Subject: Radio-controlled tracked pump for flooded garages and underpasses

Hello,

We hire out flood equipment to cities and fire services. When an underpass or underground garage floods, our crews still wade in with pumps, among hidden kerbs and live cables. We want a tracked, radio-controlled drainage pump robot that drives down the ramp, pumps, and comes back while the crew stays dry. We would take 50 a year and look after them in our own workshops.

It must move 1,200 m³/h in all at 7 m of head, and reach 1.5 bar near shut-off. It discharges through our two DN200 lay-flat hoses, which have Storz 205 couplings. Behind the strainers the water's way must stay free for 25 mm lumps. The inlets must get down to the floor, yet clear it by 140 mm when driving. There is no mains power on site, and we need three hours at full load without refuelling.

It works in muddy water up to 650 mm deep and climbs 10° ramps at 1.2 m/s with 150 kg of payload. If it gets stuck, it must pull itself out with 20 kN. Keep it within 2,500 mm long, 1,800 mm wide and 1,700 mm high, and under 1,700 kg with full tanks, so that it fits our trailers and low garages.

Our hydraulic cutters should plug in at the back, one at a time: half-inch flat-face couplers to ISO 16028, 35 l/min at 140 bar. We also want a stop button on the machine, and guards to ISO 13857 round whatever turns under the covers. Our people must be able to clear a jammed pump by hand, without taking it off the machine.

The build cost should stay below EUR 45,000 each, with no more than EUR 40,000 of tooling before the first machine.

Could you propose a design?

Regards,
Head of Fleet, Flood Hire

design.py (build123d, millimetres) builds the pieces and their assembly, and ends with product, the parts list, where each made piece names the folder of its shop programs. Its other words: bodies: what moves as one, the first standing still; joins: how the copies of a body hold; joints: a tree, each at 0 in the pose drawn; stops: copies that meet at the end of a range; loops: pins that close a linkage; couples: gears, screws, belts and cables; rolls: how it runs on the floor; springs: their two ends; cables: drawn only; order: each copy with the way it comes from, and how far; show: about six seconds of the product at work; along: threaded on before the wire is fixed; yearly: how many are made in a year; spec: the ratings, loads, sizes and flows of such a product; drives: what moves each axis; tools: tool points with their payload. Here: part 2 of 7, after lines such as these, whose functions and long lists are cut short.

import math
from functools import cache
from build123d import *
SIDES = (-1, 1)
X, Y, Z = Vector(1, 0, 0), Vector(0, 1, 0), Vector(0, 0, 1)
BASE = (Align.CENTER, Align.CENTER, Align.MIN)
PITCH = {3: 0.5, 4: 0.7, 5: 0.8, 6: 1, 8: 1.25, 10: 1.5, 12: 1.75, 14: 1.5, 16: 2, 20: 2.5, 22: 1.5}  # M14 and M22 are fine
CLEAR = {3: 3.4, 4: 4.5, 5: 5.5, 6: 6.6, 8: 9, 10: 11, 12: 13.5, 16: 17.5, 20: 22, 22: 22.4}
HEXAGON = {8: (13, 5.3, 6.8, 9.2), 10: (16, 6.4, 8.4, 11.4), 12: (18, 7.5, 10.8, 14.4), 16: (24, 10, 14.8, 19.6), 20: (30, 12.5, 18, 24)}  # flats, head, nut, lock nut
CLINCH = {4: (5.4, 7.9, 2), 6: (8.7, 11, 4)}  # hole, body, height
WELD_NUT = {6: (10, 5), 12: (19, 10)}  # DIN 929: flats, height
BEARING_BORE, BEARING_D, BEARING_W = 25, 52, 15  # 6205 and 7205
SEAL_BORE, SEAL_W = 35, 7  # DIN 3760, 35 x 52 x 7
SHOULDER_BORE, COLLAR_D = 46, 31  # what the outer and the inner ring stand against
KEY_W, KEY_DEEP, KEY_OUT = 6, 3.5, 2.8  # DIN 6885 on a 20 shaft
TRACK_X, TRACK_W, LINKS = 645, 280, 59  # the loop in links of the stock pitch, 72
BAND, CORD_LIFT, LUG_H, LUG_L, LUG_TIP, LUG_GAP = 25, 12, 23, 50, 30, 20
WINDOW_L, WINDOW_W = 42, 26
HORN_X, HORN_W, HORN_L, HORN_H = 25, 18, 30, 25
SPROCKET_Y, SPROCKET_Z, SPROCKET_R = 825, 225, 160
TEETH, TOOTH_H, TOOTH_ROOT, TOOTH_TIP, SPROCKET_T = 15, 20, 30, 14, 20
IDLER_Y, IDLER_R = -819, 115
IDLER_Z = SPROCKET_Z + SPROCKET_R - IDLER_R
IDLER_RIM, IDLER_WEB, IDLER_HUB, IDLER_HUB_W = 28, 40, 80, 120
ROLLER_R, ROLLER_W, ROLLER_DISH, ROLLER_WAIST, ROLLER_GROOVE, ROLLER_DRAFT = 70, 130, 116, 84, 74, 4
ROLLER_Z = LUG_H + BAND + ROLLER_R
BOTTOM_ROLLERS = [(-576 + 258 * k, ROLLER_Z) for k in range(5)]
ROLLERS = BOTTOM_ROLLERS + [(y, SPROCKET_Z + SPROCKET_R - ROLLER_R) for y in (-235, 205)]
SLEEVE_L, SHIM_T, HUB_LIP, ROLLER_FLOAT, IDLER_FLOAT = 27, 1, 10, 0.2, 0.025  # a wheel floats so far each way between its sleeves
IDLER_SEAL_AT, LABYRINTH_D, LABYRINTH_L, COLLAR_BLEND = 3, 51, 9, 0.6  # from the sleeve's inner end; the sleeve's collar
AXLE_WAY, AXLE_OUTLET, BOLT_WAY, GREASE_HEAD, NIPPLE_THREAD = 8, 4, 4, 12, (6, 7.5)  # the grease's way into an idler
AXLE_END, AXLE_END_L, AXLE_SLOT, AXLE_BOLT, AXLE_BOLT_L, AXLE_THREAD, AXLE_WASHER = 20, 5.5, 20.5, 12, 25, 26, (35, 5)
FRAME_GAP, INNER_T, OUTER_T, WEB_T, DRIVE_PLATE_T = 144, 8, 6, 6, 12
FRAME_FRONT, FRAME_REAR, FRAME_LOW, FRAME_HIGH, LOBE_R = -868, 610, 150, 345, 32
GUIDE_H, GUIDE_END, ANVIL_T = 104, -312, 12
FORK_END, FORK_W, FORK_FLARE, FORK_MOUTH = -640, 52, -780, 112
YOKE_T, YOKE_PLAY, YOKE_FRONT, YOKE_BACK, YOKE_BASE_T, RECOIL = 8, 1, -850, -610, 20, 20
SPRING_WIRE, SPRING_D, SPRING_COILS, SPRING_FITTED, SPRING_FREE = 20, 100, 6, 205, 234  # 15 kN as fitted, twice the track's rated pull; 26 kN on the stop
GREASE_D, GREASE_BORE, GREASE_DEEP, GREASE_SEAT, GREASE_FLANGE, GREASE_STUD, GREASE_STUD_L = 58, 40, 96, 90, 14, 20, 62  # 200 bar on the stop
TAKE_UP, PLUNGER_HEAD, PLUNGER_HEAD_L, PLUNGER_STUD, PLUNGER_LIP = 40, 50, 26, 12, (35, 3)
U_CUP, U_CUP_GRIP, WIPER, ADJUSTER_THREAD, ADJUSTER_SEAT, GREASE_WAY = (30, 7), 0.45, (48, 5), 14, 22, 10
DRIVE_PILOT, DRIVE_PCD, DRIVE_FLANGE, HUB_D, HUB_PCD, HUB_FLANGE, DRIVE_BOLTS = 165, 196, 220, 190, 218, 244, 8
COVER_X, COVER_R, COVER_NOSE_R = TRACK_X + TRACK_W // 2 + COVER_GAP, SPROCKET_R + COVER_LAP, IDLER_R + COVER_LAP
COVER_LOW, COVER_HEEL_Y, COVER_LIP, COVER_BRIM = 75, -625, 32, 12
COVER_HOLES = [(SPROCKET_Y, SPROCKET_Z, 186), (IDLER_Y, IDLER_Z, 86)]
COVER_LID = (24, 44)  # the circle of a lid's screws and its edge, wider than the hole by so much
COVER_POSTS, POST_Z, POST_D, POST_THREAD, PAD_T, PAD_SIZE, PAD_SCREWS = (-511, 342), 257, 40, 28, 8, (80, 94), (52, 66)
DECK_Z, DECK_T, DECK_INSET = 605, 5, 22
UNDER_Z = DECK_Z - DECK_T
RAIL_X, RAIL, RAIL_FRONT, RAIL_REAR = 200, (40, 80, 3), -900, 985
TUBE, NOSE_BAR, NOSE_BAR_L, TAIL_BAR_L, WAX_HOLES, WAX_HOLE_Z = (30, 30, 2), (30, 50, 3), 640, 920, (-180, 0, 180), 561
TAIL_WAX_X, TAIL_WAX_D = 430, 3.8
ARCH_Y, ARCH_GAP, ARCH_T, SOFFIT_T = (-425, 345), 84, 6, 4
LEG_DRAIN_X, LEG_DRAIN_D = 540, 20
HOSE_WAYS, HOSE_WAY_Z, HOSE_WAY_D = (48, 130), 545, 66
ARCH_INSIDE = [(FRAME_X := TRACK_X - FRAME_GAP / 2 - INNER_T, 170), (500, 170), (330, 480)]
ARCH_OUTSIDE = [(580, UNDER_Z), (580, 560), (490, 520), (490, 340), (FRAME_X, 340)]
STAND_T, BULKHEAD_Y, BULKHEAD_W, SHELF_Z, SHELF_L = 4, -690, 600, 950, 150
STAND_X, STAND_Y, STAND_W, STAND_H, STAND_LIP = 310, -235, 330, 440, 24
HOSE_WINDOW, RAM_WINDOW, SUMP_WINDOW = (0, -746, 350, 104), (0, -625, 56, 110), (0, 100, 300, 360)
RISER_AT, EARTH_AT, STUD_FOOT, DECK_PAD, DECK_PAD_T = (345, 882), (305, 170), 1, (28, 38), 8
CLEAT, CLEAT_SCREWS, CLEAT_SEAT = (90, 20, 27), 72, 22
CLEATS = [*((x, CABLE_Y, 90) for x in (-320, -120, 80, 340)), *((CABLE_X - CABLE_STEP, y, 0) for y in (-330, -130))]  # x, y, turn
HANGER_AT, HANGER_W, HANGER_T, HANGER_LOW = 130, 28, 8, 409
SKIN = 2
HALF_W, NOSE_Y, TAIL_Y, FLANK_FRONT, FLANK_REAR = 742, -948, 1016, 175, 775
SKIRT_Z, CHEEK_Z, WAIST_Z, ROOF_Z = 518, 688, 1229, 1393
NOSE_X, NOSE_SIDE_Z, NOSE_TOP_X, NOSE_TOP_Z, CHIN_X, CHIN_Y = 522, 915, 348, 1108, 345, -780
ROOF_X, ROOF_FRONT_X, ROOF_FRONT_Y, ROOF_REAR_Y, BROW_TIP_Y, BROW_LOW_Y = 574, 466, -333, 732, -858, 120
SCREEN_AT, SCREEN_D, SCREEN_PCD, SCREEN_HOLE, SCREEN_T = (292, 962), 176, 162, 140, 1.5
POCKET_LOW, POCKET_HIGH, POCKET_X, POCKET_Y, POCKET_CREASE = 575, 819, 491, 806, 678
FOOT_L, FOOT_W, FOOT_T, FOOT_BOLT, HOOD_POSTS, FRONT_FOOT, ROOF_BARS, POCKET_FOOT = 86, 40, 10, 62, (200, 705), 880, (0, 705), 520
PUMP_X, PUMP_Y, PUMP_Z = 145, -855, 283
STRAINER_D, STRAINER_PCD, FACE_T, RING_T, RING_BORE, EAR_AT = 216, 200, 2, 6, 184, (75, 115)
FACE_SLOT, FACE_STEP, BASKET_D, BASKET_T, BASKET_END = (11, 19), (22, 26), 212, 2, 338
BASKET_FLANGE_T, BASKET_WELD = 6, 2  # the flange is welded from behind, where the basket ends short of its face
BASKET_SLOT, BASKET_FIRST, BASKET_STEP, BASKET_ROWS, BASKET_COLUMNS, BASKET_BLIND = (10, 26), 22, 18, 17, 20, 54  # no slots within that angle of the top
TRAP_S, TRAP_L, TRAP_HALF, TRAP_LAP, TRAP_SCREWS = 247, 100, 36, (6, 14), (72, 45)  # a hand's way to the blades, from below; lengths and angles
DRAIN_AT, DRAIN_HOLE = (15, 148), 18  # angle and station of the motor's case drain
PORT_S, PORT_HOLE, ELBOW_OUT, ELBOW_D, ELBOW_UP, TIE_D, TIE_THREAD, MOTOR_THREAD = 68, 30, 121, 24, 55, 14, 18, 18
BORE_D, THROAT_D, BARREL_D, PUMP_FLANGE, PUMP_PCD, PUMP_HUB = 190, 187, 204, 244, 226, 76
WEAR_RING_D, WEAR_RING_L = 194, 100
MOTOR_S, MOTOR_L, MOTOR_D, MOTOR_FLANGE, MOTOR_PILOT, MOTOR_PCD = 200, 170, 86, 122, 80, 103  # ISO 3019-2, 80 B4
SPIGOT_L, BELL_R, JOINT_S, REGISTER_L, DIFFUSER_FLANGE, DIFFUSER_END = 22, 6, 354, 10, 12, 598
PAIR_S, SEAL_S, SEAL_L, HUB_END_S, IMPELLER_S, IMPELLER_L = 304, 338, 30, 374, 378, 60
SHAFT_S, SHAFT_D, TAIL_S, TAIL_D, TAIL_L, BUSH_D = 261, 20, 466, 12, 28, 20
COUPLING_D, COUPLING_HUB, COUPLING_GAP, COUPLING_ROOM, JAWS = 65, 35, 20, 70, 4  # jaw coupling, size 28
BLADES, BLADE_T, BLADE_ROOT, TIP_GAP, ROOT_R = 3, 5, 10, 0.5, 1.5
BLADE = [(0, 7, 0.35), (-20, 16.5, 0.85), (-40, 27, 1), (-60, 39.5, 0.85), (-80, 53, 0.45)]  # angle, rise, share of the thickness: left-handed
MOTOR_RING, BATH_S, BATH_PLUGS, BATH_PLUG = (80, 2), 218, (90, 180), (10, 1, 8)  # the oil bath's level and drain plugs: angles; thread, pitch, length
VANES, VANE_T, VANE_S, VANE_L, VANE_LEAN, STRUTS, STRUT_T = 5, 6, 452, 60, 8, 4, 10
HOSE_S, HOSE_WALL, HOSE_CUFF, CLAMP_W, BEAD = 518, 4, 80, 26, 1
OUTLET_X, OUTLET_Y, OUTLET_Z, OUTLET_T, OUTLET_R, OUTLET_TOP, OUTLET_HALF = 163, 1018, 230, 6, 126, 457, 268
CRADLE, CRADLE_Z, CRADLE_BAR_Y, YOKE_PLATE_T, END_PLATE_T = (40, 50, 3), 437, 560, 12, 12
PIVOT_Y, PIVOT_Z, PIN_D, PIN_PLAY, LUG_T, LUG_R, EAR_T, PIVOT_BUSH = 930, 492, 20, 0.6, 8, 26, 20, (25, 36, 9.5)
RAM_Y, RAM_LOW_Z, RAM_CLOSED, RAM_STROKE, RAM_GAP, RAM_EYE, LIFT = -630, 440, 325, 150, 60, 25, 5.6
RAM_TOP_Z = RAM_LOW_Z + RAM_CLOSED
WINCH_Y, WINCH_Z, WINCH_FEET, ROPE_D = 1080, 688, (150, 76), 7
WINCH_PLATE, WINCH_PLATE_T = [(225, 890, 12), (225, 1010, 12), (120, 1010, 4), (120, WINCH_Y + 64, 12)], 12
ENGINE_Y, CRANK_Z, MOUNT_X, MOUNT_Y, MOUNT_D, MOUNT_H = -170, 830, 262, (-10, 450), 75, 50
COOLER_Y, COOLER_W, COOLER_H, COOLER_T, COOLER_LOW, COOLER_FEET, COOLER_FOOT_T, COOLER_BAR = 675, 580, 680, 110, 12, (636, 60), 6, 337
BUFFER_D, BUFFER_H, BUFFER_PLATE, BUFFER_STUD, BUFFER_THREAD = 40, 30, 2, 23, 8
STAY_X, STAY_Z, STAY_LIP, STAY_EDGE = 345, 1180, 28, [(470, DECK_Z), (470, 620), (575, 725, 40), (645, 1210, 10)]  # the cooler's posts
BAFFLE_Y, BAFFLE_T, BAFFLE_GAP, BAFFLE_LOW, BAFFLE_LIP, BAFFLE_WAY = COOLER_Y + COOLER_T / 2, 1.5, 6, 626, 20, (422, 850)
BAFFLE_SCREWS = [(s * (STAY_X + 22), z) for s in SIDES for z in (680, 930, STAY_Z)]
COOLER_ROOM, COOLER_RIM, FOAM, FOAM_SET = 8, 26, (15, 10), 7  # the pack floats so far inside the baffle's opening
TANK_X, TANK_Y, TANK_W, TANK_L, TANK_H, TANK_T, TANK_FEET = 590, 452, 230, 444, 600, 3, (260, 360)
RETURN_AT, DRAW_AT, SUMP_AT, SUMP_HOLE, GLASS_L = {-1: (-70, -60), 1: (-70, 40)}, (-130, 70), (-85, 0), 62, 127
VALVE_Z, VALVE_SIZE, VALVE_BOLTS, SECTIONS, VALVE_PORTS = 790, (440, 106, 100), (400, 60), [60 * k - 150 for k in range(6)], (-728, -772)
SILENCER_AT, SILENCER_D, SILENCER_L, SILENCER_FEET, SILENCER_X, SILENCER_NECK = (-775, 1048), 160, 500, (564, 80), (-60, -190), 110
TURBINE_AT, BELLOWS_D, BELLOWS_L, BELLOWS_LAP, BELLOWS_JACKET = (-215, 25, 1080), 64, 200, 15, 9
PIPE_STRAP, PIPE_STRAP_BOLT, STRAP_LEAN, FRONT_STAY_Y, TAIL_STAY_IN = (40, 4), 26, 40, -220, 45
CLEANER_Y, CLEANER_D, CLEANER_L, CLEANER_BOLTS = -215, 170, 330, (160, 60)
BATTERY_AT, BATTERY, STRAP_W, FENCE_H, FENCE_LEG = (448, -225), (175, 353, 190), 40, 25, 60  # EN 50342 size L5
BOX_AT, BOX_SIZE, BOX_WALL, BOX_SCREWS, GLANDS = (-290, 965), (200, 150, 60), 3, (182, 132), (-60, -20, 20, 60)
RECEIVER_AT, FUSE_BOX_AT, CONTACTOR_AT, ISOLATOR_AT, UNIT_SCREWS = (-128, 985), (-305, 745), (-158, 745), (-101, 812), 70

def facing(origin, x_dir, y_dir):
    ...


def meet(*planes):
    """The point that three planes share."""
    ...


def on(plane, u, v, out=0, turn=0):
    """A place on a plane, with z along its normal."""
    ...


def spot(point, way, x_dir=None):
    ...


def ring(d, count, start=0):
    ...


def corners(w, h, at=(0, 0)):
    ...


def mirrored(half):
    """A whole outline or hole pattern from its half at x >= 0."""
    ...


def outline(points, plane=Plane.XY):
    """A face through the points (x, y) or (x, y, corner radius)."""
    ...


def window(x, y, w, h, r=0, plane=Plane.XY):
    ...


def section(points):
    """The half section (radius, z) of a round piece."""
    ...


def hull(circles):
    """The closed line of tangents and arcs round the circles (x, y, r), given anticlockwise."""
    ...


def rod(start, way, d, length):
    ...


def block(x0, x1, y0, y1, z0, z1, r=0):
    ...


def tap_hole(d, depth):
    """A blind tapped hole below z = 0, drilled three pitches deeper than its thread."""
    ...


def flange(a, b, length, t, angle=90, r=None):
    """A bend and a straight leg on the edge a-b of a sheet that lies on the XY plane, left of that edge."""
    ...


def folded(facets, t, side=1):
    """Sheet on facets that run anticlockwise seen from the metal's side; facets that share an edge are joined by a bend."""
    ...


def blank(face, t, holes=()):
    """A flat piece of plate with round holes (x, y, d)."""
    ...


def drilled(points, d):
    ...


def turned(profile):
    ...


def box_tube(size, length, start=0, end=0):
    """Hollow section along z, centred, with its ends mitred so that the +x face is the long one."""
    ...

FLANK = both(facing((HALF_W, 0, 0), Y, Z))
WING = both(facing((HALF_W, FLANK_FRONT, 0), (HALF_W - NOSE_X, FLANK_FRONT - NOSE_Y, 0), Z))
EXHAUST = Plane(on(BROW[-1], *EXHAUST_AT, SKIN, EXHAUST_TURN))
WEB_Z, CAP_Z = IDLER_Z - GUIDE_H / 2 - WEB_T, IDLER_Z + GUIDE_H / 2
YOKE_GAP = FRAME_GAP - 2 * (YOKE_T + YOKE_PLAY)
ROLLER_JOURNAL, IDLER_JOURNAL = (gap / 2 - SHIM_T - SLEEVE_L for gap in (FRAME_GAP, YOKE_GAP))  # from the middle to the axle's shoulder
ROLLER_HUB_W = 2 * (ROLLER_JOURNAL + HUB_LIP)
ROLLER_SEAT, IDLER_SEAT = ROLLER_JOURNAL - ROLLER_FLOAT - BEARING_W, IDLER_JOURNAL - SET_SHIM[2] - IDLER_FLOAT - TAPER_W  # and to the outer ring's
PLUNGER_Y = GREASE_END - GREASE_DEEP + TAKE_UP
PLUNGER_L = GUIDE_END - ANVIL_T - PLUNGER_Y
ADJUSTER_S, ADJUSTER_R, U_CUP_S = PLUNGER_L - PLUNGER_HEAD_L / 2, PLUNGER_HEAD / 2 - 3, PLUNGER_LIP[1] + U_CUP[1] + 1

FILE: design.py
def track_line(lift):
    """The track's run in (y, z), that far outside its inner face; it starts on the sprocket's underside."""
    wheels = [(SPROCKET_Y, SPROCKET_Z, SPROCKET_R), (IDLER_Y, IDLER_Z, IDLER_R), (*BOTTOM_ROLLERS[0], ROLLER_R), (*BOTTOM_ROLLERS[-1], ROLLER_R)]
    return hull([(y, z, r + lift) for y, z, r in wheels])


def links():
    """Each half pitch along the cords, from the top of the sprocket: x across the track, z outward from its inner face."""
    edges = track_line(CORD_LIFT)
    edges = edges[1:] + edges[:1]
    for k in range(2 * LINKS):
        run = sum(e.length for e in edges) * k / (2 * LINKS)
        for edge in edges:
            if run <= edge.length:
                break
            run -= edge.length
        at, way = edge @ (run / edge.length), edge % (run / edge.length)
        yield Plane((0, at.X, at.Y), X, (0, way.Y, -way.X)).offset(-CORD_LIFT).location


def make_track():
    stations = list(links())
    lug_w, lug_x = TRACK_W / 2 - LUG_GAP - 4, (TRACK_W / 2 + LUG_GAP - 4) / 2
    lugs = [Solid.make_loft([window(s * lug_x, 0, lug_w, LUG_L + 8, 0, Plane.XY.offset(BAND - 10)).outer_wire(),
                             window(s * (lug_x - 4), 0, lug_w - 14, LUG_TIP, 0, Plane.XY.offset(BAND + LUG_H)).outer_wire()], True) for s in SIDES]
    horns = [Solid.make_loft([window(s * HORN_X, 0, HORN_W, HORN_L, 0, Plane.XY.offset(4)).outer_wire(),
                              window(s * HORN_X, 0, HORN_W - 8, HORN_L - 10, 0, Plane.XY.offset(-HORN_H)).outer_wire()], True) for s in SIDES]
    with BuildPart() as track:
        with BuildSketch(Plane.YZ):
            add(Face(Wire(track_line(BAND))))
            add(Face(Wire(track_line(0))), mode=Mode.SUBTRACT)
        extrude(amount=TRACK_W / 2, both=True)
        chamfer([e for f in track.faces().filter_by(Plane.YZ) for e in f.inner_wires()[0].edges()], 5)
        with BuildSketch(Plane.YZ):
            add(Face(Wire(track_line(BAND + 1))))
            add(Face(Wire(track_line(BAND - 6))), mode=Mode.SUBTRACT)
        extrude(amount=WINDOW_W / 2 + 2, both=True, mode=Mode.SUBTRACT)
        add([at * piece for at in stations[1::2] for piece in lugs + horns])
        add([at * block(-WINDOW_W / 2, WINDOW_W / 2, -WINDOW_L / 2, WINDOW_L / 2, -8, BAND) for at in stations[::2]], mode=Mode.SUBTRACT)
        split(bisect_by=Plane.XY)  # a lug that rolls onto the floor is pressed flat
    return track.part


def make_sprocket():
    root, tip = SPROCKET_R - 3, SPROCKET_R + TOOTH_H
    with BuildPart() as sprocket:
        with BuildSketch():
            Circle(SPROCKET_R)
            with PolarLocations(0, TEETH, 90):
                add(outline([(root, -TOOTH_ROOT / 2), (tip, -TOOTH_TIP / 2, 4), (tip, TOOTH_TIP / 2, 4), (root, TOOTH_ROOT / 2)]))
        extrude(amount=SPROCKET_T)
        with Locations((0, 0, SPROCKET_T)):
            Hole(HUB_D / 2)
            with Locations(*ring(HUB_PCD, DRIVE_BOLTS)):
                Hole(CLEAR[12] / 2)
    return sprocket.part


def wheel_bore(hub_w, floor):
    """From the top face down: a seat for seal and bearing at each end, with a lead-in. A stepped dolly sets the seals' depth."""
    seat = (BEARING_D - 0.02) / 2  # M7: the outer ring turns with the load
    half = [(seat + 1, hub_w / 2), (seat, hub_w / 2 - 1), (seat, floor), (SHOULDER_BORE / 2, floor)]
    return half + [(r, -z) for r, z in reversed(half)]


def roller_waist():
    """From the waist's end to the tread. It stays as cast, and its flank has draft."""
    flank = ROLLER_GROOVE / 2 - ROLLER_DRAFT
    return [(ROLLER_WAIST / 2, flank - 3), (ROLLER_WAIST / 2 + 3, flank), (ROLLER_R, ROLLER_GROOVE / 2)]


def make_roller():
    w = ROLLER_W / 2
    half = [*roller_waist(), (ROLLER_R, w - 2), (ROLLER_R - 2, w), (ROLLER_DISH / 2, w), (ROLLER_DISH / 2 - 4, ROLLER_HUB_W / 2)]
    return turned([(r, -z) for r, z in reversed(half)] + half + wheel_bore(ROLLER_HUB_W, ROLLER_SEAT))


def idler_side():
    """From the rim to the hub's end. It stays as cast: the web thickens toward its feeders, and the hub has draft."""
    hub = IDLER_HUB / 2
    return [(IDLER_R, IDLER_RIM / 2 - 2), (IDLER_R - 2, IDLER_RIM / 2), (IDLER_R - HORN_H - 5, IDLER_RIM / 2),
            (hub + 5, IDLER_WEB / 2), (hub + 1, IDLER_WEB / 2 + 4), (hub, IDLER_HUB_W / 2)]


def make_idler():
    return turned([(r, -z) for r, z in reversed(idler_side())] + idler_side() + wheel_bore(IDLER_HUB_W, IDLER_SEAT))


def make_axle(journal):
    """The inner rings slide on its journal. Its ends stand in the plates' slots, and the bolts clamp plate, shim and sleeve on its shoulders."""
    end, big, r = journal + SLEEVE_L + SHIM_T + AXLE_END_L, BEARING_BORE / 2 - 0.01, AXLE_END / 2 - 0.01
    half = [(big, journal - 0.5), (big - 0.3, journal), (r, journal), (r, end - 1), (r - 1, end), (0, end)]
    with BuildPart() as axle:
        revolve(section([(r, -z) for r, z in reversed(half)] + half), Axis.Z)
        with Locations(*[spot(Z * s * end, Z * s) for s in SIDES]):
            add(tap_hole(AXLE_BOLT, AXLE_THREAD), mode=Mode.SUBTRACT)
    return axle.part


def make_idler_axle():
    """Grease comes in from its outer end and leaves upward between the bearings, where the track's pull bends it least."""
    r = AXLE_WAY / 2
    with BuildPart() as axle:
        add(make_axle(IDLER_JOURNAL))
        revolve(section([(0, -1.36 * r), (r, -r), (r, IDLER_HUB_W / 2), (0, IDLER_HUB_W / 2)]), Axis.Z, mode=Mode.SUBTRACT)
        with Locations(spot(Y * BEARING_BORE / 2, Y)):
            Hole(AXLE_OUTLET / 2, BEARING_BORE / 2)
    return axle.part


def make_grease_bolt():
    """The idler's outer axle bolt. Its nipple is reached through the front hole of the track cover."""
    with BuildPart() as bolt:
        revolve(section(shank(AXLE_BOLT, AXLE_BOLT_L) + [(0, 0)]), Axis.Z)
        add(hexagon(HEXAGON[AXLE_BOLT][0], 0, GREASE_HEAD))
        with Locations((0, 0, GREASE_HEAD)):
            add(tap_hole(*NIPPLE_THREAD), mode=Mode.SUBTRACT)
            Hole(BOLT_WAY / 2)
    return bolt.part


def sleeve(bore, d, length, edge=0.5):
    return turned([(bore / 2, 0), (d / 2 - edge, 0), (d / 2, edge), (d / 2, length - edge), (d / 2 - edge, length), (bore / 2, length)])


def make_wheel_sleeve(stock=0):
    """Hardened; the seal's lip runs on its ground outside."""
    return sleeve(AXLE_END + 0.15, SEAL_BORE + 2 * stock, SLEEVE_L, 1 + stock)


def make_idler_sleeve(stock=0):
    """Hardened and ground like the rollers'. Its collar closes the hub's mouth to a narrow gap, which fresh grease flushes outward."""
    bore, r, collar = AXLE_END / 2 + 0.075, SEAL_BORE / 2 + stock, LABYRINTH_D / 2
    return turned([(bore, 0), (collar - 0.5, 0), (collar, 0.5), (collar, LABYRINTH_L), (r, LABYRINTH_L, COLLAR_BLEND), (r, SLEEVE_L - 2.5),
                   (SEAL_BORE / 2 - 1.2, SLEEVE_L), (bore, SLEEVE_L)])


def axle_slot(y, z, turn):
    """Flared toward its mouth, which lies at that angle; the axle bears on its round end."""
    r, back = AXLE_SLOT / 2, (AXLE_SLOT - AXLE_END) / 2
    with BuildSketch() as slot:
        with Locations((back, 0)):
            Circle(r)
        add(outline([(back, -r), (20, -r), (50, -r - 8), (50, r + 8), (20, r), (back, r)]))
    return Location((y, z, 0), (0, 0, turn)) * slot.face()


def make_wheel_shim():
    """It follows the wheel into the frame, and is also cut 0.5 and 1.5 thick to suit the welded gap."""
    return blank(window(8, 0, 44, SEAL_BORE, 4).cut(axle_slot(0, 0, 180)), SHIM_T)


def frame_plate(rear):
    """What both side plates share, up to their rear end: a lobe for each bottom roller, and the slots of the axles."""
    top, low = CAP_Z + 2 * WEB_T, WEB_Z - WEB_T
    lobes = [p for y, z in BOTTOM_ROLLERS for p in ((y - 64, FRAME_LOW, 20), (y - 34, z - LOBE_R, 25), (y + 34, z - LOBE_R, 25), (y + 64, FRAME_LOW, 20))]
    front = [(GUIDE_END + 20, FRAME_HIGH, 20), (GUIDE_END - 20, top, 20), (FRAME_FRONT, top, 8), (FRAME_FRONT, low, 8), (IDLER_Y + 75, low, 30)]
    slot = window(FRAME_FRONT, IDLER_Z, 2 * (IDLER_Y + RECOIL + TAKE_UP + 24 - FRAME_FRONT), AXLE_WASHER[0] + 5, 18)
    return outline(front + lobes[1:] + rear).cut(slot, *(axle_slot(y, z, 90 if z > ROLLER_Z else -90) for y, z in ROLLERS))


DRIVE_HOLES = drilled([(SPROCKET_Y + y, SPROCKET_Z + z) for y, z in ring(DRIVE_PCD, DRIVE_BOLTS)], CLEAR[12])


def drive_end(inset=0):
    """The rear end of a plate that carries the travel drive."""
    r = DRIVE_FLANGE / 2 + 10 - inset
    return [(SPROCKET_Y - 150, FRAME_LOW + inset, 30), (SPROCKET_Y - 70, SPROCKET_Z - r, 30),
            (SPROCKET_Y + r, SPROCKET_Z - r, r - 1), (SPROCKET_Y + r, FRAME_HIGH - inset, r - 1)]


def make_inner_plate():
    return blank(frame_plate(drive_end()), INNER_T, [(SPROCKET_Y, SPROCKET_Z, DRIVE_PILOT + 0.5), *DRIVE_HOLES])


def make_drive_plate():
    """It doubles the inner plate from the rear arch to the overhung drive, set in by the weld's land."""
    front, land = ARCH_Y[1] + ARCH_GAP / 2 + ARCH_T, 5
    edge = [(front, FRAME_HIGH - land), (front, FRAME_LOW + land), *drive_end(land)]
    return blank(outline(edge), DRIVE_PLATE_T, [(SPROCKET_Y, SPROCKET_Z, DRIVE_PILOT + 2), *DRIVE_HOLES])


def make_outer_plate():
    grease_window = window(PLUNGER_Y + ADJUSTER_S - 20, IDLER_Z, 80, 44, 12)
    return blank(frame_plate([(FRAME_REAR, FRAME_LOW, 20), (FRAME_REAR, FRAME_HIGH, 20)]).cut(grease_window), OUTER_T)


def guide_plate(end):
    """Its two ledges run close beside the idler and brace the side plates against a push on it; their ends are cut back for the track's horns."""
    front = FRAME_FRONT + 8
    half = [(FORK_W / 2, FORK_END, 24), (FORK_W / 2, FORK_FLARE, 40), (FORK_MOUTH / 2, front, 2), (FRAME_GAP / 2, front), (FRAME_GAP / 2, end)]
    return blank(outline(mirrored(half)), WEB_T)


def make_frame_web():
    return guide_plate(FRAME_REAR - 10)


def make_frame_cap():
    return guide_plate(GUIDE_END - ANVIL_T / 2)


def make_anvil():
    return blank(window(0, 0, FRAME_GAP, GUIDE_H, 3), ANVIL_T, [(0, 0, CLEAR[PLUNGER_STUD])])


def make_yoke_arm():
    h = GUIDE_H / 2 - YOKE_PLAY / 2
    return blank(outline([(YOKE_FRONT, -h, 15), (YOKE_BACK + 8, -h, 3), (YOKE_BACK + 8, h, 3), (YOKE_FRONT, h, 15)]).cut(axle_slot(IDLER_Y, 0, 180)), YOKE_T)


def make_yoke_base():
    return blank(window(0, 0, YOKE_GAP, GUIDE_H - 2), YOKE_BASE_T, [(0, 0, GREASE_STUD + 1)])


def make_recoil_spring():
    """Hot-coiled 51CrV4, peened and preset: 660 MPa of plain shear on the stop, where EN 13906-1 allows over 800."""
    return sleeve(SPRING_D - 2 * SPRING_WIRE, SPRING_D, SPRING_FITTED, 0.01)


def make_grease_cylinder():
    """z = 0 is the yoke's back; the nut on its stud draws the free spring up, and its shoulder ends the recoil."""
    tip, end, r, bore = -GREASE_STUD_L, SPRING_FITTED + GREASE_FLANGE, GREASE_STUD / 2, GREASE_BORE / 2
    floor, mouth = end - GREASE_DEEP, end - WIPER[1]
    return turned([(0, tip), (r - 2, tip), (r, tip + 2), (r, RECOIL), (GREASE_D / 2 - 1, RECOIL), (GREASE_D / 2, RECOIL + 1),
                   (GREASE_D / 2, SPRING_FITTED), (GREASE_SEAT / 2, SPRING_FITTED), (GREASE_SEAT / 2, end - 1), (GREASE_SEAT / 2 - 1, end),
                   (WIPER[0] / 2 + 0.5, end), (WIPER[0] / 2, end - 0.5), (WIPER[0] / 2, mouth), (bore + 1.5, mouth), (bore, mouth - 4), (bore, floor), (0, floor)])


def make_plunger():
    """Grease goes in at the head and along the axis, and pushes the cylinder forward. The U-cup is stretched over the lip at its tip."""
    r, head, stud, end, neck = GREASE_BORE / 2 - 0.03, PLUNGER_HEAD / 2, PLUNGER_STUD / 2, PLUNGER_L + ANVIL_T + 18, PLUNGER_L - PLUNGER_HEAD_L
    lip, groove = PLUNGER_LIP[0] / 2, U_CUP[0] / 2
    tip = [(GREASE_WAY / 2, 0), (lip - 1, 0), (lip, 1), (lip, PLUNGER_LIP[1]), (groove, PLUNGER_LIP[1]), (groove, U_CUP_S), (r, U_CUP_S)]
    with BuildPart() as plunger:
        revolve(section([*tip, (r, neck), (head - 1, neck), (head, neck + 1), (head, PLUNGER_L - 1), (head - 1, PLUNGER_L), (stud, PLUNGER_L),
                         (stud, end - 1.5), (stud - 1.5, end), (0, end), (0, ADJUSTER_S + 5.8), (GREASE_WAY / 2, ADJUSTER_S + 4)]), Axis.Z)
        with Locations(spot((head, 0, ADJUSTER_S), X)):
            CounterBoreHole(ADJUSTER_THREAD / 2, ADJUSTER_SEAT / 2, head - ADJUSTER_R, head - 7)
            Hole((ADJUSTER_THREAD - PITCH[ADJUSTER_THREAD]) / 2, head - 2)
    return plunger.part


def make_track_cover(side):
    """Drawn in (y, z) as it is seen from outside. It laps over the track except along the lower run; its top lip turns outward, clear of the track."""
    top, low, heel, inset = SPROCKET_Z + COVER_R, COVER_LOW, COVER_HEEL_Y + 10, 2 * SKIN
    circles = [(SPROCKET_Y, SPROCKET_Z, COVER_R), (IDLER_Y, IDLER_Z, COVER_NOSE_R), (COVER_HEEL_Y, low + 20, 20)]
    with BuildPart() as cover:
        with BuildSketch():
            add(Face(Wire(hull(circles))))
            add(window((IDLER_Y + SPROCKET_Y) / 2, top, SPROCKET_Y - IDLER_Y, 2 * inset), mode=Mode.SUBTRACT)
            add(window(SPROCKET_Y, low + inset - 40, 2 * (SPROCKET_Y - heel), 80), mode=Mode.SUBTRACT)
            for front, z in ((IDLER_Y, top), (heel, low)):
                add([window(y, z, 3, 2 * inset + 10, 1.4) for y in (front - 1.5, SPROCKET_Y + 1.5)], mode=Mode.SUBTRACT)
            for y, z, d in COVER_HOLES:
                with Locations((y, z)):
                    Circle(d / 2, mode=Mode.SUBTRACT)
                    with Locations(*ring(d + COVER_LID[0], 4, 45)):
                        Circle(CLINCH[6][0] / 2, mode=Mode.SUBTRACT)
            with Locations(*[(y, POST_Z) for y in COVER_POSTS]):
                Circle(CLEAR[16] / 2, mode=Mode.SUBTRACT)
                with GridLocations(*PAD_SCREWS, 2, 2):
                    Circle(CLEAR[8] / 2, mode=Mode.SUBTRACT)
        extrude(amount=SKIN)
        add(flange((SPROCKET_Y, top - inset), (IDLER_Y, top - inset), COVER_BRIM, SKIN, -90))
        add(flange((heel, low + inset), (SPROCKET_Y, low + inset), COVER_LIP, SKIN))
        if side < 0:
            mirror(about=Plane.YZ, mode=Mode.REPLACE)
    return cover.part


def make_cover_lid(d):
    """It closes the hole of that diameter in a track cover."""
    return blank(Face(Wire.make_circle((d + COVER_LID[1]) / 2)), SKIN, drilled(ring(d + COVER_LID[0], 4, 45), CLEAR[6]))


POST_L = COVER_X - PAD_T - TRACK_X - FRAME_GAP / 2 - OUTER_T


def make_cover_post():
    with BuildPart() as post:
        Cylinder(POST_D / 2, POST_L, align=BASE)
        chamfer(post.edges().filter_by(GeomType.CIRCLE), 1)
        with Locations((0, 0, POST_L)):
            add(tap_hole(16, POST_THREAD), mode=Mode.SUBTRACT)
    return post.part


def make_cover_pad():
    return blank(window(0, 0, *PAD_SIZE, 8), PAD_T, [(0, 0, CLEAR[16]), *drilled(corners(*PAD_SCREWS), 8)])


# ---------------------------------------------------------------- Chassis

HOOD_FEET = [Plane(on(face[s], s * u, DECK_Z)) for s in SIDES for face, u in ((WING, -FRONT_FOOT), *((FLANK, y) for y in HOOD_POSTS))]
POCKET_FEET = [Plane((s * POCKET_FOOT, POCKET_Y - SKIN, DECK_Z), z_dir=Y) for s in SIDES]
FOOT_BOLTS = [tuple(p.offset(-FOOT_BOLT).origin)[:2] for p in HOOD_FEET + POCKET_FEET]
MOUNTS = [(s * MOUNT_X, y) for s in SIDES for y in MOUNT_Y]
TANK_BOLTS = [p for s in SIDES for p in corners(*TANK_FEET, (s * TANK_X, TANK_Y))]
COOLER_BOLTS = corners(*COOLER_FEET, (0, COOLER_Y))
SILENCER_BOLTS = corners(*SILENCER_FEET, (0, SILENCER_AT[0]))
STRAP_SPAN = BATTERY[0] + 46
STRAP_BOLTS = [(BATTERY_AT[0] + s * STRAP_SPAN / 2, BATTERY_AT[1]) for s in SIDES]
TAIL_WAY = Vector(EXHAUST.z_dir.X, EXHAUST.z_dir.Y, 0).normalized()
FRONT_STAY = facing((TURBINE_AT[0] - STRAP_LEAN, FRONT_STAY_Y, DECK_Z), X, Z)
TAIL_STAY = facing((*tuple(EXHAUST.offset(-TAIL_STAY_IN).origin)[:2], DECK_Z), TAIL_WAY, Z).offset(-PIPE_STRAP[1] / 2)
PIPE_STAY_BOLTS = [tuple(plane.offset(PIPE_STRAP_BOLT).origin)[:2] for plane in (FRONT_STAY, TAIL_STAY)]
DECK_BOLTS = [*TANK_BOLTS, *COOLER_BOLTS, *STRAP_BOLTS, *PIPE_STAY_BOLTS, EARTH_AT]
WAX_POINTS = [(-NOSE_BAR[0] / 2, WAX_HOLE_Z - UNDER_Z + NOSE_BAR[1] / 2, z) for z in WAX_HOLES]
TAIL_WAX_POINTS = [(0, -TUBE[1] / 2, s * TAIL_WAX_X) for s in SIDES]
CLEAT_PLACES = [Location((x, y, DECK_Z), (0, 0, turn)) for x, y, turn in CLEATS]
CLEAT_BOLTS = [tuple((at * Pos(s * CLEAT_SCREWS / 2, 0)).position)[:2] for at in CLEAT_PLACES for s in SIDES]


def make_arch():
    notch = [(RAIL_X - RAIL[0] / 2, UNDER_Z), (RAIL_X - RAIL[0] / 2, UNDER_Z - RAIL[1]),
             (RAIL_X + RAIL[0] / 2, UNDER_Z - RAIL[1]), (RAIL_X + RAIL[0] / 2, UNDER_Z)]
    hose_ways = drilled([(s * x, HOSE_WAY_Z) for x in HOSE_WAYS for s in SIDES], HOSE_WAY_D)
    return blank(outline(mirrored(notch + ARCH_OUTSIDE + ARCH_INSIDE)), ARCH_T, hose_ways)


def make_soffit():
    """It closes the underside between two arch plates, set in by the weld's land. A hole at each end lets flood water out of the leg."""
    line = [(x, z + 8) for x, z in mirrored([(ARCH_INSIDE[0][0], ARCH_INSIDE[0][1]), *((x + 6, z) for x, z in ARCH_INSIDE[1:])])]
    with BuildPart() as soffit:
        add(folded([[(a[0], -ARCH_GAP / 2, a[1]), (a[0], ARCH_GAP / 2, a[1]), (b[0], ARCH_GAP / 2, b[1]), (b[0], -ARCH_GAP / 2, b[1])]
                    for a, b in zip(line, line[1:])], SOFFIT_T))
        with Locations(*[(s * LEG_DRAIN_X, 0, line[0][1]) for s in SIDES]):
            Hole(LEG_DRAIN_D / 2, SOFFIT_T)
    return soffit.part


def make_deck_rail():
    return box_tube(RAIL, RAIL_REAR - RAIL_FRONT)


def make_nose_bar():
    """The welded tube is waxed through three holes in its front, which screws close."""
    with BuildPart() as bar:
        add(box_tube(NOSE_BAR, NOSE_BAR_L))
        with Locations(*[spot(p, -X) for p in WAX_POINTS]):
            Hole(2.5, NOSE_BAR[2])
    return bar.part


def make_tail_bar():
    """Waxed and drained through a hole under each end, which a tapping screw closes."""
    with BuildPart() as bar:
        add(box_tube(TUBE, TAIL_BAR_L))
        with Locations(*[spot(p, -Y) for p in TAIL_WAX_POINTS]):
            Hole(TAIL_WAX_D / 2, TUBE[2])
    return bar.part


def make_deck():
    wing_x = lambda y: meet(WING[1].offset(-DECK_INSET), Plane.ZX.offset(y), Plane.XY).X
    front, rear = RAIL_FRONT - TUBE[0], RAIL_REAR + TUBE[0]
    edge = [(NOSE_BAR_L / 2 + 10, front, 10), (wing_x(CHIN_Y + 12), CHIN_Y + 12, 10),
            (wing_x(FLANK_FRONT - 10), FLANK_FRONT - 10), (HALF_W - 4, FLANK_FRONT + 10, 10),
            (HALF_W - 4, FLANK_REAR - 15, 10), (HALF_W - 30, POCKET_Y - 22, 10), (TAIL_BAR_L / 2, POCKET_Y - 22, 10), (TAIL_BAR_L / 2, rear, 3)]
    face = outline(mirrored(edge)).cut(*[window(*w, 15) for w in (HOSE_WINDOW, RAM_WINDOW, SUMP_WINDOW)])
    holes = drilled(MOUNTS, CLEAR[12]) + drilled(FOOT_BOLTS, CLEAR[10]) + drilled(DECK_BOLTS, CLEAR[8])
    holes += drilled(CLEAT_BOLTS, 6) + drilled(mirrored([(TANK_X + SUMP_AT[0], TANK_Y)]), SUMP_HOLE)
    return blank(face, DECK_T, holes + drilled(mirrored([RISER_AT]), HOSE_WAY_D))


def make_deck_pad():
    """Tapped, and welded under the deck, so that what stands on the deck is bolted from above."""
    return blank(window(0, 0, *DECK_PAD, 4), DECK_PAD_T, [(0, 0, 8)])


def make_bulkhead():
    """Drawn in (x, z) with its front up. The valve bank hangs on it and the silencer stands on its shelf."""
    half, top = BULKHEAD_W / 2, SHELF_Z - 2 * STAND_T
    holes = drilled(corners(*VALVE_BOLTS, (0, VALVE_Z)), CLEAR[10])
    with BuildPart() as bulkhead:
        add(blank(window(0, (DECK_Z + top) / 2, BULKHEAD_W, top - DECK_Z), STAND_T, holes))
        add(flange((half, top), (-half, top), SHELF_L, STAND_T, -90))
        with Locations(*[spot((x, SHELF_Z, BULKHEAD_Y - y), Y) for x, y in SILENCER_BOLTS]):
            Hole(CLEAR[8] / 2, STAND_T)
    return bulkhead.part


def make_stand(side):
    """Drawn in (y, z) as it is seen from outside: the air cleaner's on the left, the electrics' on the right."""
    if side > 0:
        holes = drilled(corners(*CLEANER_BOLTS, (CLEANER_Y, SCREEN_AT[1])), CLEAR[8])
    else:
        points = corners(BOX_SIZE[0] - 50, BOX_SIZE[1] - 30, BOX_AT) + [(y, z + s * UNIT_SCREWS / 2)
                for y, z in (RECEIVER_AT, FUSE_BOX_AT, CONTACTOR_AT, ISOLATOR_AT) for s in SIDES]
        holes = drilled([(-y, z) for y, z in points], CLEAR[6])
    u0, u1, top = side * STAND_Y - STAND_W / 2, side * STAND_Y + STAND_W / 2, DECK_Z + STAND_H
    with BuildPart() as stand:
        add(blank(window(side * STAND_Y, DECK_Z + STAND_H / 2, STAND_W, STAND_H), STAND_T, holes))
        add(flange((u1, DECK_Z), (u1, top), STAND_LIP, STAND_T) + flange((u0, top), (u0, DECK_Z), STAND_LIP, STAND_T))
    return stand.part


def make_pivot_lug():
    """Drawn about the pin, like the other lugs."""
    top = UNDER_Z - PIVOT_Z
    return blank(outline([(-50, top), (-LUG_R, -LUG_R, 22), (LUG_R, -LUG_R, 22), (50, top)]), LUG_T, [(0, 0, PIN_D + 0.2)])


def make_ram_tower():
    front, low = BULKHEAD_Y - RAM_Y, DECK_Z - RAM_TOP_Z
    return blank(outline([(front, low), (70, low), (30, 36, 25), (front, 36)]), LUG_T, [(0, 0, PIN_D + 0.2)])


def make_winch_plate():
    """Its wings are welded to the deck over both rails."""
    return blank(outline(mirrored(WINCH_PLATE)), WINCH_PLATE_T, drilled(corners(*WINCH_FEET, (0, WINCH_Y)), CLEAR[10]))

def make_hose_hanger():
    """A hook that keeps the pump hoses off the strainers; drawn in (x, z)."""
    half, top = HANGER_W / 2, UNDER_Z - NOSE_BAR[1]
    with BuildPart() as hanger:
        add(blank(window(0, (HANGER_LOW + top) / 2, HANGER_W, top - HANGER_LOW), HANGER_T))
        add(flange((-half, HANGER_LOW), (half, HANGER_LOW), 28, HANGER_T, -90, 1.5 * HANGER_T))
    return hanger.part


def make_cooler_post(side):
    """Drawn in (y, z) as it is seen from outside. It stays the cooler's top through a rubber buffer, and its flange carries the baffle."""
    rear, top = BAFFLE_Y - 2 * STAND_T, STAY_EDGE[-1][1]
    edge = [(side * y, *rest) for y, *rest in (*STAY_EDGE, (rear, top), (rear, DECK_Z))]
    with BuildPart() as post:
        add(blank(outline(edge), STAND_T, [(side * COOLER_Y, STAY_Z, CLEAR[8] + 1)]))
        add(flange(*[(side * rear, z) for z in (DECK_Z, top)[::side]], STAY_LIP, STAND_T, -90))
        with Locations(*[spot((side * BAFFLE_Y, z, x - STAY_X), X * side) for x, z in BAFFLE_SCREWS if x > 0]):
            Hole(3, STAND_T)
    return post.part


def make_air_baffle():
    """Drawn in (x, z). It closes the hood round the cooler, so that hot air leaves by the tail and can't return to the fan."""
    side, inner, lintel, gap = HALF_W - BAFFLE_GAP - 2 * BAFFLE_T, COOLER_W / 2 + COOLER_ROOM, DECK_Z + COOLER_H + COOLER_ROOM, BAFFLE_GAP
    edge = [(inner, lintel, 5), (inner, BAFFLE_LOW), (side, BAFFLE_LOW), (side, WAIST_Z - gap / 2), (ROOF_X - gap / 2, ROOF_Z - gap, 10)]
    face = outline([(0, lintel), *edge, (0, ROOF_Z - gap)])
    with BuildPart() as baffle:
        add(blank(face, BAFFLE_T))
        add(flange((inner, BAFFLE_LOW), (side - 10, BAFFLE_LOW), BAFFLE_LIP, BAFFLE_T) + flange((side, BAFFLE_LOW + 10), (side, WAIST_Z - 20), BAFFLE_LIP, BAFFLE_T))
        mirror(about=Plane.YZ)
        with Locations(*BAFFLE_SCREWS):
            Hole(CLEAR[6] / 2, BAFFLE_T)
        with Locations(BAFFLE_WAY):
            Hole(HOSE_WAY_D / 2, BAFFLE_T)
    return baffle.part


def make_baffle_seal():
    """Drawn in (x, z). It presses on the cooler's rim and lets the pack move."""
    x, top, low = COOLER_W / 2 + COOLER_ROOM + 2, DECK_Z + COOLER_H + COOLER_ROOM + 2, DECK_Z + BUFFER_H + COOLER_FOOT_T + 2
    return blank(outline(mirrored([(x, top), (x, low), (x + FOAM[0], low), (x + FOAM[0], top + FOAM[0])])), FOAM[1])


# ---------------------------------------------------------------- Water pumps, drawn along z from the strainer's face; y is up
# Each gives 600 m3/h at about 7 m of head, 12 kW in the water; its 15 m, 1.5 bar, is the head near shut-off.

YOKE_PLATE_S = JOINT_S + DIFFUSER_FLANGE
YOKE_PLATE_Y = PUMP_Y + YOKE_PLATE_S
CRADLE_TOP = CRADLE_Z + CRADLE[1] / 2
CRADLE_FRONT, CRADLE_REAR = YOKE_PLATE_Y + YOKE_PLATE_T, OUTLET_Y - END_PLATE_T
EARS = [(s * EAR_AT[0], EAR_AT[1]) for s in SIDES]
TIE_L = YOKE_PLATE_S - FACE_T - RING_T
CLIP_W, CLIP_GROOVE = 2.15, 55  # DIN 472
CLIP_S, SEAL_END = PAIR_S - CLIP_W, SEAL_S + SEAL_L
COUPLING_S, COLLAR_S = SHAFT_S - COUPLING_GAP - COUPLING_HUB, SHAFT_S + COUPLING_HUB
MOUTH_S = BASKET_END - SPIGOT_L
PUMP_BOLTS = [p for p in ring(PUMP_PCD, 6, 30) if abs(p[0]) > 1]  # into the yoke plate
CASE_BOLTS = ring(PUMP_PCD, 4, 180)[:3]  # into the diffuser, so that the pump is one unit; at the top the tie rods hold the basket
BASKET_FLANGE_S = BASKET_END - BASKET_FLANGE_T
TRAP_BOLTS = [(180 + i * TRAP_SCREWS[1], TRAP_S + j * TRAP_SCREWS[0] / 2) for i in SIDES for j in SIDES]
TRAP_NUT_R = math.sqrt((BASKET_D / 2 - BASKET_T) ** 2 - (WELD_NUT[6][0] / 2) ** 2)  # the nut's flats touch the wall
BLADE_TURN = (-BLADE[-1][0] - 360 / BLADES) / 2  # the keyway lies between two blades
GLAND_W, GLAND_DEEP = 2.7, 1.6  # the groove for a cord of 2
O_RING_S, O_RING_GROOVE = JOINT_S - REGISTER_L / 2, BARREL_D - 4.7


def make_strainer_face():
    slots = [(FACE_STEP[0] * i, FACE_STEP[1] * (j - (6 - abs(i)) / 2)) for i in range(-3, 4) for j in range(7 - abs(i))]
    with BuildPart() as face:
        with BuildSketch():
            Circle(STRAINER_D / 2)
            with Locations(*slots):
                RectangleRounded(*FACE_SLOT, 3, mode=Mode.SUBTRACT)
            with Locations(*ring(STRAINER_PCD, 6)):
                Circle(CLEAR[5] / 2, mode=Mode.SUBTRACT)
        extrude(amount=FACE_T)
    return face.part


def make_strainer_ring():
    x, y = EAR_AT
    with BuildSketch() as plate:
        Circle(STRAINER_D / 2)
        add(outline(mirrored([(x + 14, 0), (x + 14, y + 14, 13), (x - 10, y + 14, 13), (x - 35, y + 2, 30)])))
    return blank(plate.sketch, RING_T, [(0, 0, RING_BORE), *drilled(ring(STRAINER_PCD, 6), 5), *drilled(EARS, CLEAR[8])])


def radial(angle, s, r):
    """A plane that faces outward at that angle from the top and that station; its x runs along the flow."""
    return Plane((0, 0, s), Z, Y.rotate(Axis.Z, angle)).offset(r)


def slot_grid():
    """Angle from the seam at the top, and station."""
    angles = [360 * (i + 0.5) / BASKET_COLUMNS for i in range(BASKET_COLUMNS)]
    return [(a, BASKET_FIRST + BASKET_STEP * j) for a in angles if abs(a - 180) < 180 - BASKET_BLIND for j in range(BASKET_ROWS)]


def in_trap(angle, s, lap=0):
    return abs(angle - 180) < TRAP_HALF + lap and abs(s - TRAP_S) < TRAP_L / 2


def basket_slots():
    """Those at the oil ports and under the trap are left out."""
    return [(a, s) for a, s in slot_grid() if (abs(s - PORT_S) > 24 or abs(a % 180 - 90) > 15) and not in_trap(a, s, TRAP_LAP[1])]


def basket_holes():
    """Angle, station and diameter."""
    return [(90, PORT_S, PORT_HOLE), (270, PORT_S, PORT_HOLE), (*DRAIN_AT, DRAIN_HOLE), *drilled(TRAP_BOLTS, CLEAR[6])]


def trap_slots():
    return [p for p in slot_grid() if in_trap(*p)]


def shell(r0, r1, half, s0, s1):
    """Part of a tube, that angle each way from the bottom."""
    return Solid.revolve(section([(r0, s0), (r1, s0), (r1, s1), (r0, s1)]), 2 * half, Axis.Z).rotate(Axis.Z, 270 - half)


def perforated(wall, r, slots, holes, size=BASKET_SLOT):
    slot = Solid.extrude(window(0, 0, *size, 0, Plane.XY.offset(1)), Z * -3 * BASKET_T)
    with BuildPart() as sheet:
        add(wall)
        add([radial(a, s, r).location * slot for a, s in slots], mode=Mode.SUBTRACT)
        for a, s, d in holes:
            with Locations(radial(a, s, r)):
                Hole(d / 2, 3 * BASKET_T)
    return sheet.part


def make_basket():
    start, r = FACE_T + RING_T, BASKET_D / 2
    with BuildPart() as tube:
        with BuildSketch(Plane.XY.offset(start)):
            Circle(r)
            Circle(r - BASKET_T, mode=Mode.SUBTRACT)
        extrude(amount=BASKET_END - BASKET_WELD - start)
        add(shell(r - 5, r + 5, TRAP_HALF, TRAP_S - TRAP_L / 2, TRAP_S + TRAP_L / 2), mode=Mode.SUBTRACT)
    return perforated(tube.part, r, basket_slots(), basket_holes())


def make_basket_flange():
    """The pump's screws clamp it, so that the basket bears the cradle and the ram when it is set on the floor."""
    return blank(Face(Wire.make_circle(PUMP_FLANGE / 2)), BASKET_FLANGE_T, [(0, 0, BASKET_D + 0.1), *drilled(PUMP_BOLTS + CASE_BOLTS, CLEAR[8])])


def make_basket_trap():
    """It comes off to clear the blades and to reach the oil bath's plugs."""
    r, half = BASKET_D / 2, TRAP_L / 2 + TRAP_LAP[0]
    return perforated(shell(r, r + BASKET_T, TRAP_HALF + TRAP_LAP[1], TRAP_S - half, TRAP_S + half), r + BASKET_T, trap_slots(), drilled(TRAP_BOLTS, CLEAR[6]))


def make_tie_rod():
    with BuildPart() as tie:
        Cylinder(TIE_D / 2, TIE_L, align=BASE)
        with Locations(spot((0, 0, 0), -Z), spot((0, 0, TIE_L), Z)):
            add(tap_hole(8, TIE_THREAD), mode=Mode.SUBTRACT)
    return tie.part


def blended(rounds, webs):
    """Round bodies and the webs between them as one casting, with a fillet at every root."""
    casting = rounds[0].fuse(*rounds[1:], *webs)
    lies_on = lambda edge, solids: any(solid.distance_to(edge @ 0.5) < 1e-3 for solid in solids)
    return casting.fillet(ROOT_R, [edge for edge in casting.edges() if lies_on(edge, rounds) and lies_on(edge, webs)])


def inlet_hub(stock=0):
    """The bearing housing's outside, from the motor's face to the impeller."""
    return [(MOTOR_FLANGE / 2, MOTOR_S - stock), (MOTOR_FLANGE / 2, MOTOR_S + 30, 20), (PUMP_HUB / 2, MOUTH_S), (PUMP_HUB / 2, HUB_END_S + stock)]


def inlet_struts():
    """Each strut runs on along the hub as a rib."""
    hub, rib, wall, start, end = PUMP_HUB / 2 - 4, MOTOR_FLANGE / 2 + 7, BORE_D / 2 + 3, MOUTH_S + BELL_R + 2, JOINT_S - REGISTER_L - 3
    edge = [(hub, start - 14), (rib - 20, MOTOR_S + 18), (rib - 14, MOTOR_S + 18), (rib, MOTOR_S + 26, 6),
            (rib, start, 8), (wall, start), (wall, end), (hub, end)]
    strut = Solid.extrude(outline(edge, Plane.XZ.offset(STRUT_T / 2)), Y * STRUT_T)
    wetted = [e for face in strut.faces().filter_by(Plane.XZ) for e in face.edges() if rib - 14 < (e @ 0.5).X < wall - 1]
    return [strut.fillet(STRUT_T / 2 - 1, wetted).rotate(Axis.Z, 45 + 360 * k / STRUTS) for k in range(STRUTS)]


def make_inlet_housing():
    """Between the motor and the seal it holds an oil bath, in which coupling, bearings and seal faces run."""
    seat, groove, spigot, floor = BEARING_D / 2, CLIP_GROOVE / 2, BASKET_D / 2 - BASKET_T - 0.5, JOINT_S - REGISTER_L - 0.5
    room, pilot, (plug, pitch, plug_l) = COUPLING_ROOM / 2, MOTOR_PILOT / 2, BATH_PLUG
    bore = [(seat + 1, HUB_END_S), (seat, HUB_END_S - 1), (seat, SEAL_END + CLIP_W), (groove, SEAL_END + CLIP_W), (groove, SEAL_END), (seat, SEAL_END),
            (seat, SEAL_S), (SHOULDER_BORE / 2, SEAL_S), (SHOULDER_BORE / 2, PAIR_S + 2 * BEARING_W), (seat, PAIR_S + 2 * BEARING_W),
            (seat, PAIR_S), (groove, PAIR_S), (groove, CLIP_S), (seat, CLIP_S), (seat, COLLAR_S + 2), (seat + 1, COLLAR_S + 1), (room, COLLAR_S + 1),
            (room, MOTOR_S + 33), (pilot, MOTOR_S + 28), (pilot, MOTOR_S + GLAND_DEEP), (pilot + GLAND_W, MOTOR_S + GLAND_DEEP), (pilot + GLAND_W, MOTOR_S)]
    mouth = [(BORE_D / 2, MOUTH_S, BELL_R), (spigot - 1, MOUTH_S), (spigot, MOUTH_S + 1), (spigot, BASKET_END), (PUMP_FLANGE / 2, BASKET_END),
             (PUMP_FLANGE / 2, JOINT_S), (BARREL_D / 2 + 1, JOINT_S), (BARREL_D / 2, JOINT_S - 2), (BARREL_D / 2, floor), (BORE_D / 2, floor)]
    with BuildPart() as housing:
        add(blended([turned(inlet_hub() + bore), turned(mouth)], inlet_struts()))
        with Locations(*[spot((x, y, MOTOR_S), -Z) for x, y in ring(MOTOR_PCD, 4, 45)]):
            add(tap_hole(8, MOTOR_THREAD), mode=Mode.SUBTRACT)
        with Locations(*[radial(angle, BATH_S, MOTOR_FLANGE / 2) for angle in BATH_PLUGS]):
            CounterBoreHole((plug - pitch) / 2, plug / 2, plug_l + 4, MOTOR_FLANGE / 2 - room)
        with Locations(*[(x, y, JOINT_S) for x, y in PUMP_BOLTS + CASE_BOLTS]):
            Hole(CLEAR[8] / 2, JOINT_S - BASKET_END)
    return housing.part


def blade(inner, outer, low, high, flare=0, camber=BLADE):
    """A blade between two radii, from `low` to `high` above its camber line, and thicker by `flare` a side at its root; it thins toward both edges."""
    profile = [(inner, low, -flare), (outer, low, 0), (outer, high, 0), (inner, high, flare)]
    cuts = [Plane.XZ.rotated((0, 0, angle)) * outline([(r, rise + share * z + root) for r, z, root in profile]) for angle, rise, share in camber]
    return Solid.make_loft([c.outer_wire() for c in cuts])


def impeller_blades(tip):
    one = blade(PUMP_HUB / 2 - 6, BORE_D / 2 + 8, -BLADE_T / 2, BLADE_T / 2, (BLADE_ROOT - BLADE_T) / 2) & rod(Z * -1, Z, 2 * tip, IMPELLER_L + 2)
    return [one.solids()[0].rotate(Axis.Z, BLADE_TURN + 360 * k / BLADES) for k in range(BLADES)]


def impeller_blank(stock=0):
    hub = rod(Z * -6, Z, PUMP_HUB, IMPELLER_L + 12)
    return blended([hub], impeller_blades(BORE_D / 2 - TIP_GAP + stock)) & rod(Z * -stock, Z, PUMP_FLANGE, IMPELLER_L + 2 * stock)


def keyway(length):
    return block(0, SHAFT_D / 2 + KEY_OUT, -KEY_W / 2, KEY_W / 2, 0, length)


def make_impeller():
    with BuildPart() as impeller:
        add(impeller_blank())
        Hole(SHAFT_D / 2)
        add(keyway(IMPELLER_L), mode=Mode.SUBTRACT)
    return impeller.part


def diffuser_hub():
    """A hollow tail cone round the boss of the bush; its mouth clears the impeller's nut."""
    front, r, boss, back = IMPELLER_S + IMPELLER_L + 6, PUMP_HUB / 2, BUSH_D / 2 + 7, VANE_S + VANE_L
    return [(0, TAIL_S), (boss, TAIL_S), (boss, back + 16, 2), (boss + 4, back + 16, 2), (r - 7, back - 2, 10),
            (r - 7, front), (r, front), (r, back), (10, back + 46), (0, back + 46)]


def diffuser_vanes():
    """Wedges that lean against the swirl at their leading edge."""
    widest, end = VANE_S + VANE_L / 3, VANE_S + VANE_L - 3
    vane = outline([(-VANE_LEAN, VANE_S, 1.2), (3 - VANE_LEAN, VANE_S, 1.2), (VANE_T / 2, widest - 3, 10), (VANE_T / 2, end, 1.2),
                    (-VANE_T / 2, end, 1.2), (-VANE_LEAN, widest + 3, 10)], Plane.YZ.offset(PUMP_HUB / 2 - 4))
    vane = Solid.extrude(vane, X * (BORE_D / 2 + 6 - PUMP_HUB / 2))
    return [vane.rotate(Axis.Z, 360 * (k + 0.5) / VANES) for k in range(VANES)]


def hose_tail(end, way=1):
    """The bead that keeps a clamped hose on."""
    r = BARREL_D / 2
    return [(radius, end - way * back) for radius, back in ((r, 15), (r + BEAD, 12), (r + BEAD, 9), (r - 2, 0))][::way]


def make_diffuser():
    r, start, groove, seat = BARREL_D / 2, JOINT_S - REGISTER_L, O_RING_GROOVE / 2, WEAR_RING_D / 2
    barrel = [(seat, start + 0.5), (seat + 0.5, start), (r - 1, start), (r - 0.05, start + 1), (r - 0.05, O_RING_S - 2), (groove, O_RING_S - 2),
              (groove, O_RING_S + 2), (r - 0.05, O_RING_S + 2), (r - 0.05, JOINT_S),
              (PUMP_FLANGE / 2, JOINT_S), (PUMP_FLANGE / 2, YOKE_PLATE_S), (r, YOKE_PLATE_S), *hose_tail(DIFFUSER_END),
              (THROAT_D / 2, DIFFUSER_END), (THROAT_D / 2, VANE_S - 3), (BORE_D / 2, start + WEAR_RING_L), (seat, start + WEAR_RING_L)]
    with BuildPart() as diffuser:
        add(blended([turned(barrel), turned(diffuser_hub())], diffuser_vanes()))
        with Locations(spot((0, 0, TAIL_S), -Z)):
            Hole(BUSH_D / 2, TAIL_L + 4)
        for points, d in ((PUMP_BOLTS, CLEAR[8]), (CASE_BOLTS, 8)):
            with Locations(*[(x, y, YOKE_PLATE_S) for x, y in points]):
                Hole(d / 2, DIFFUSER_FLANGE)
    return diffuser.part
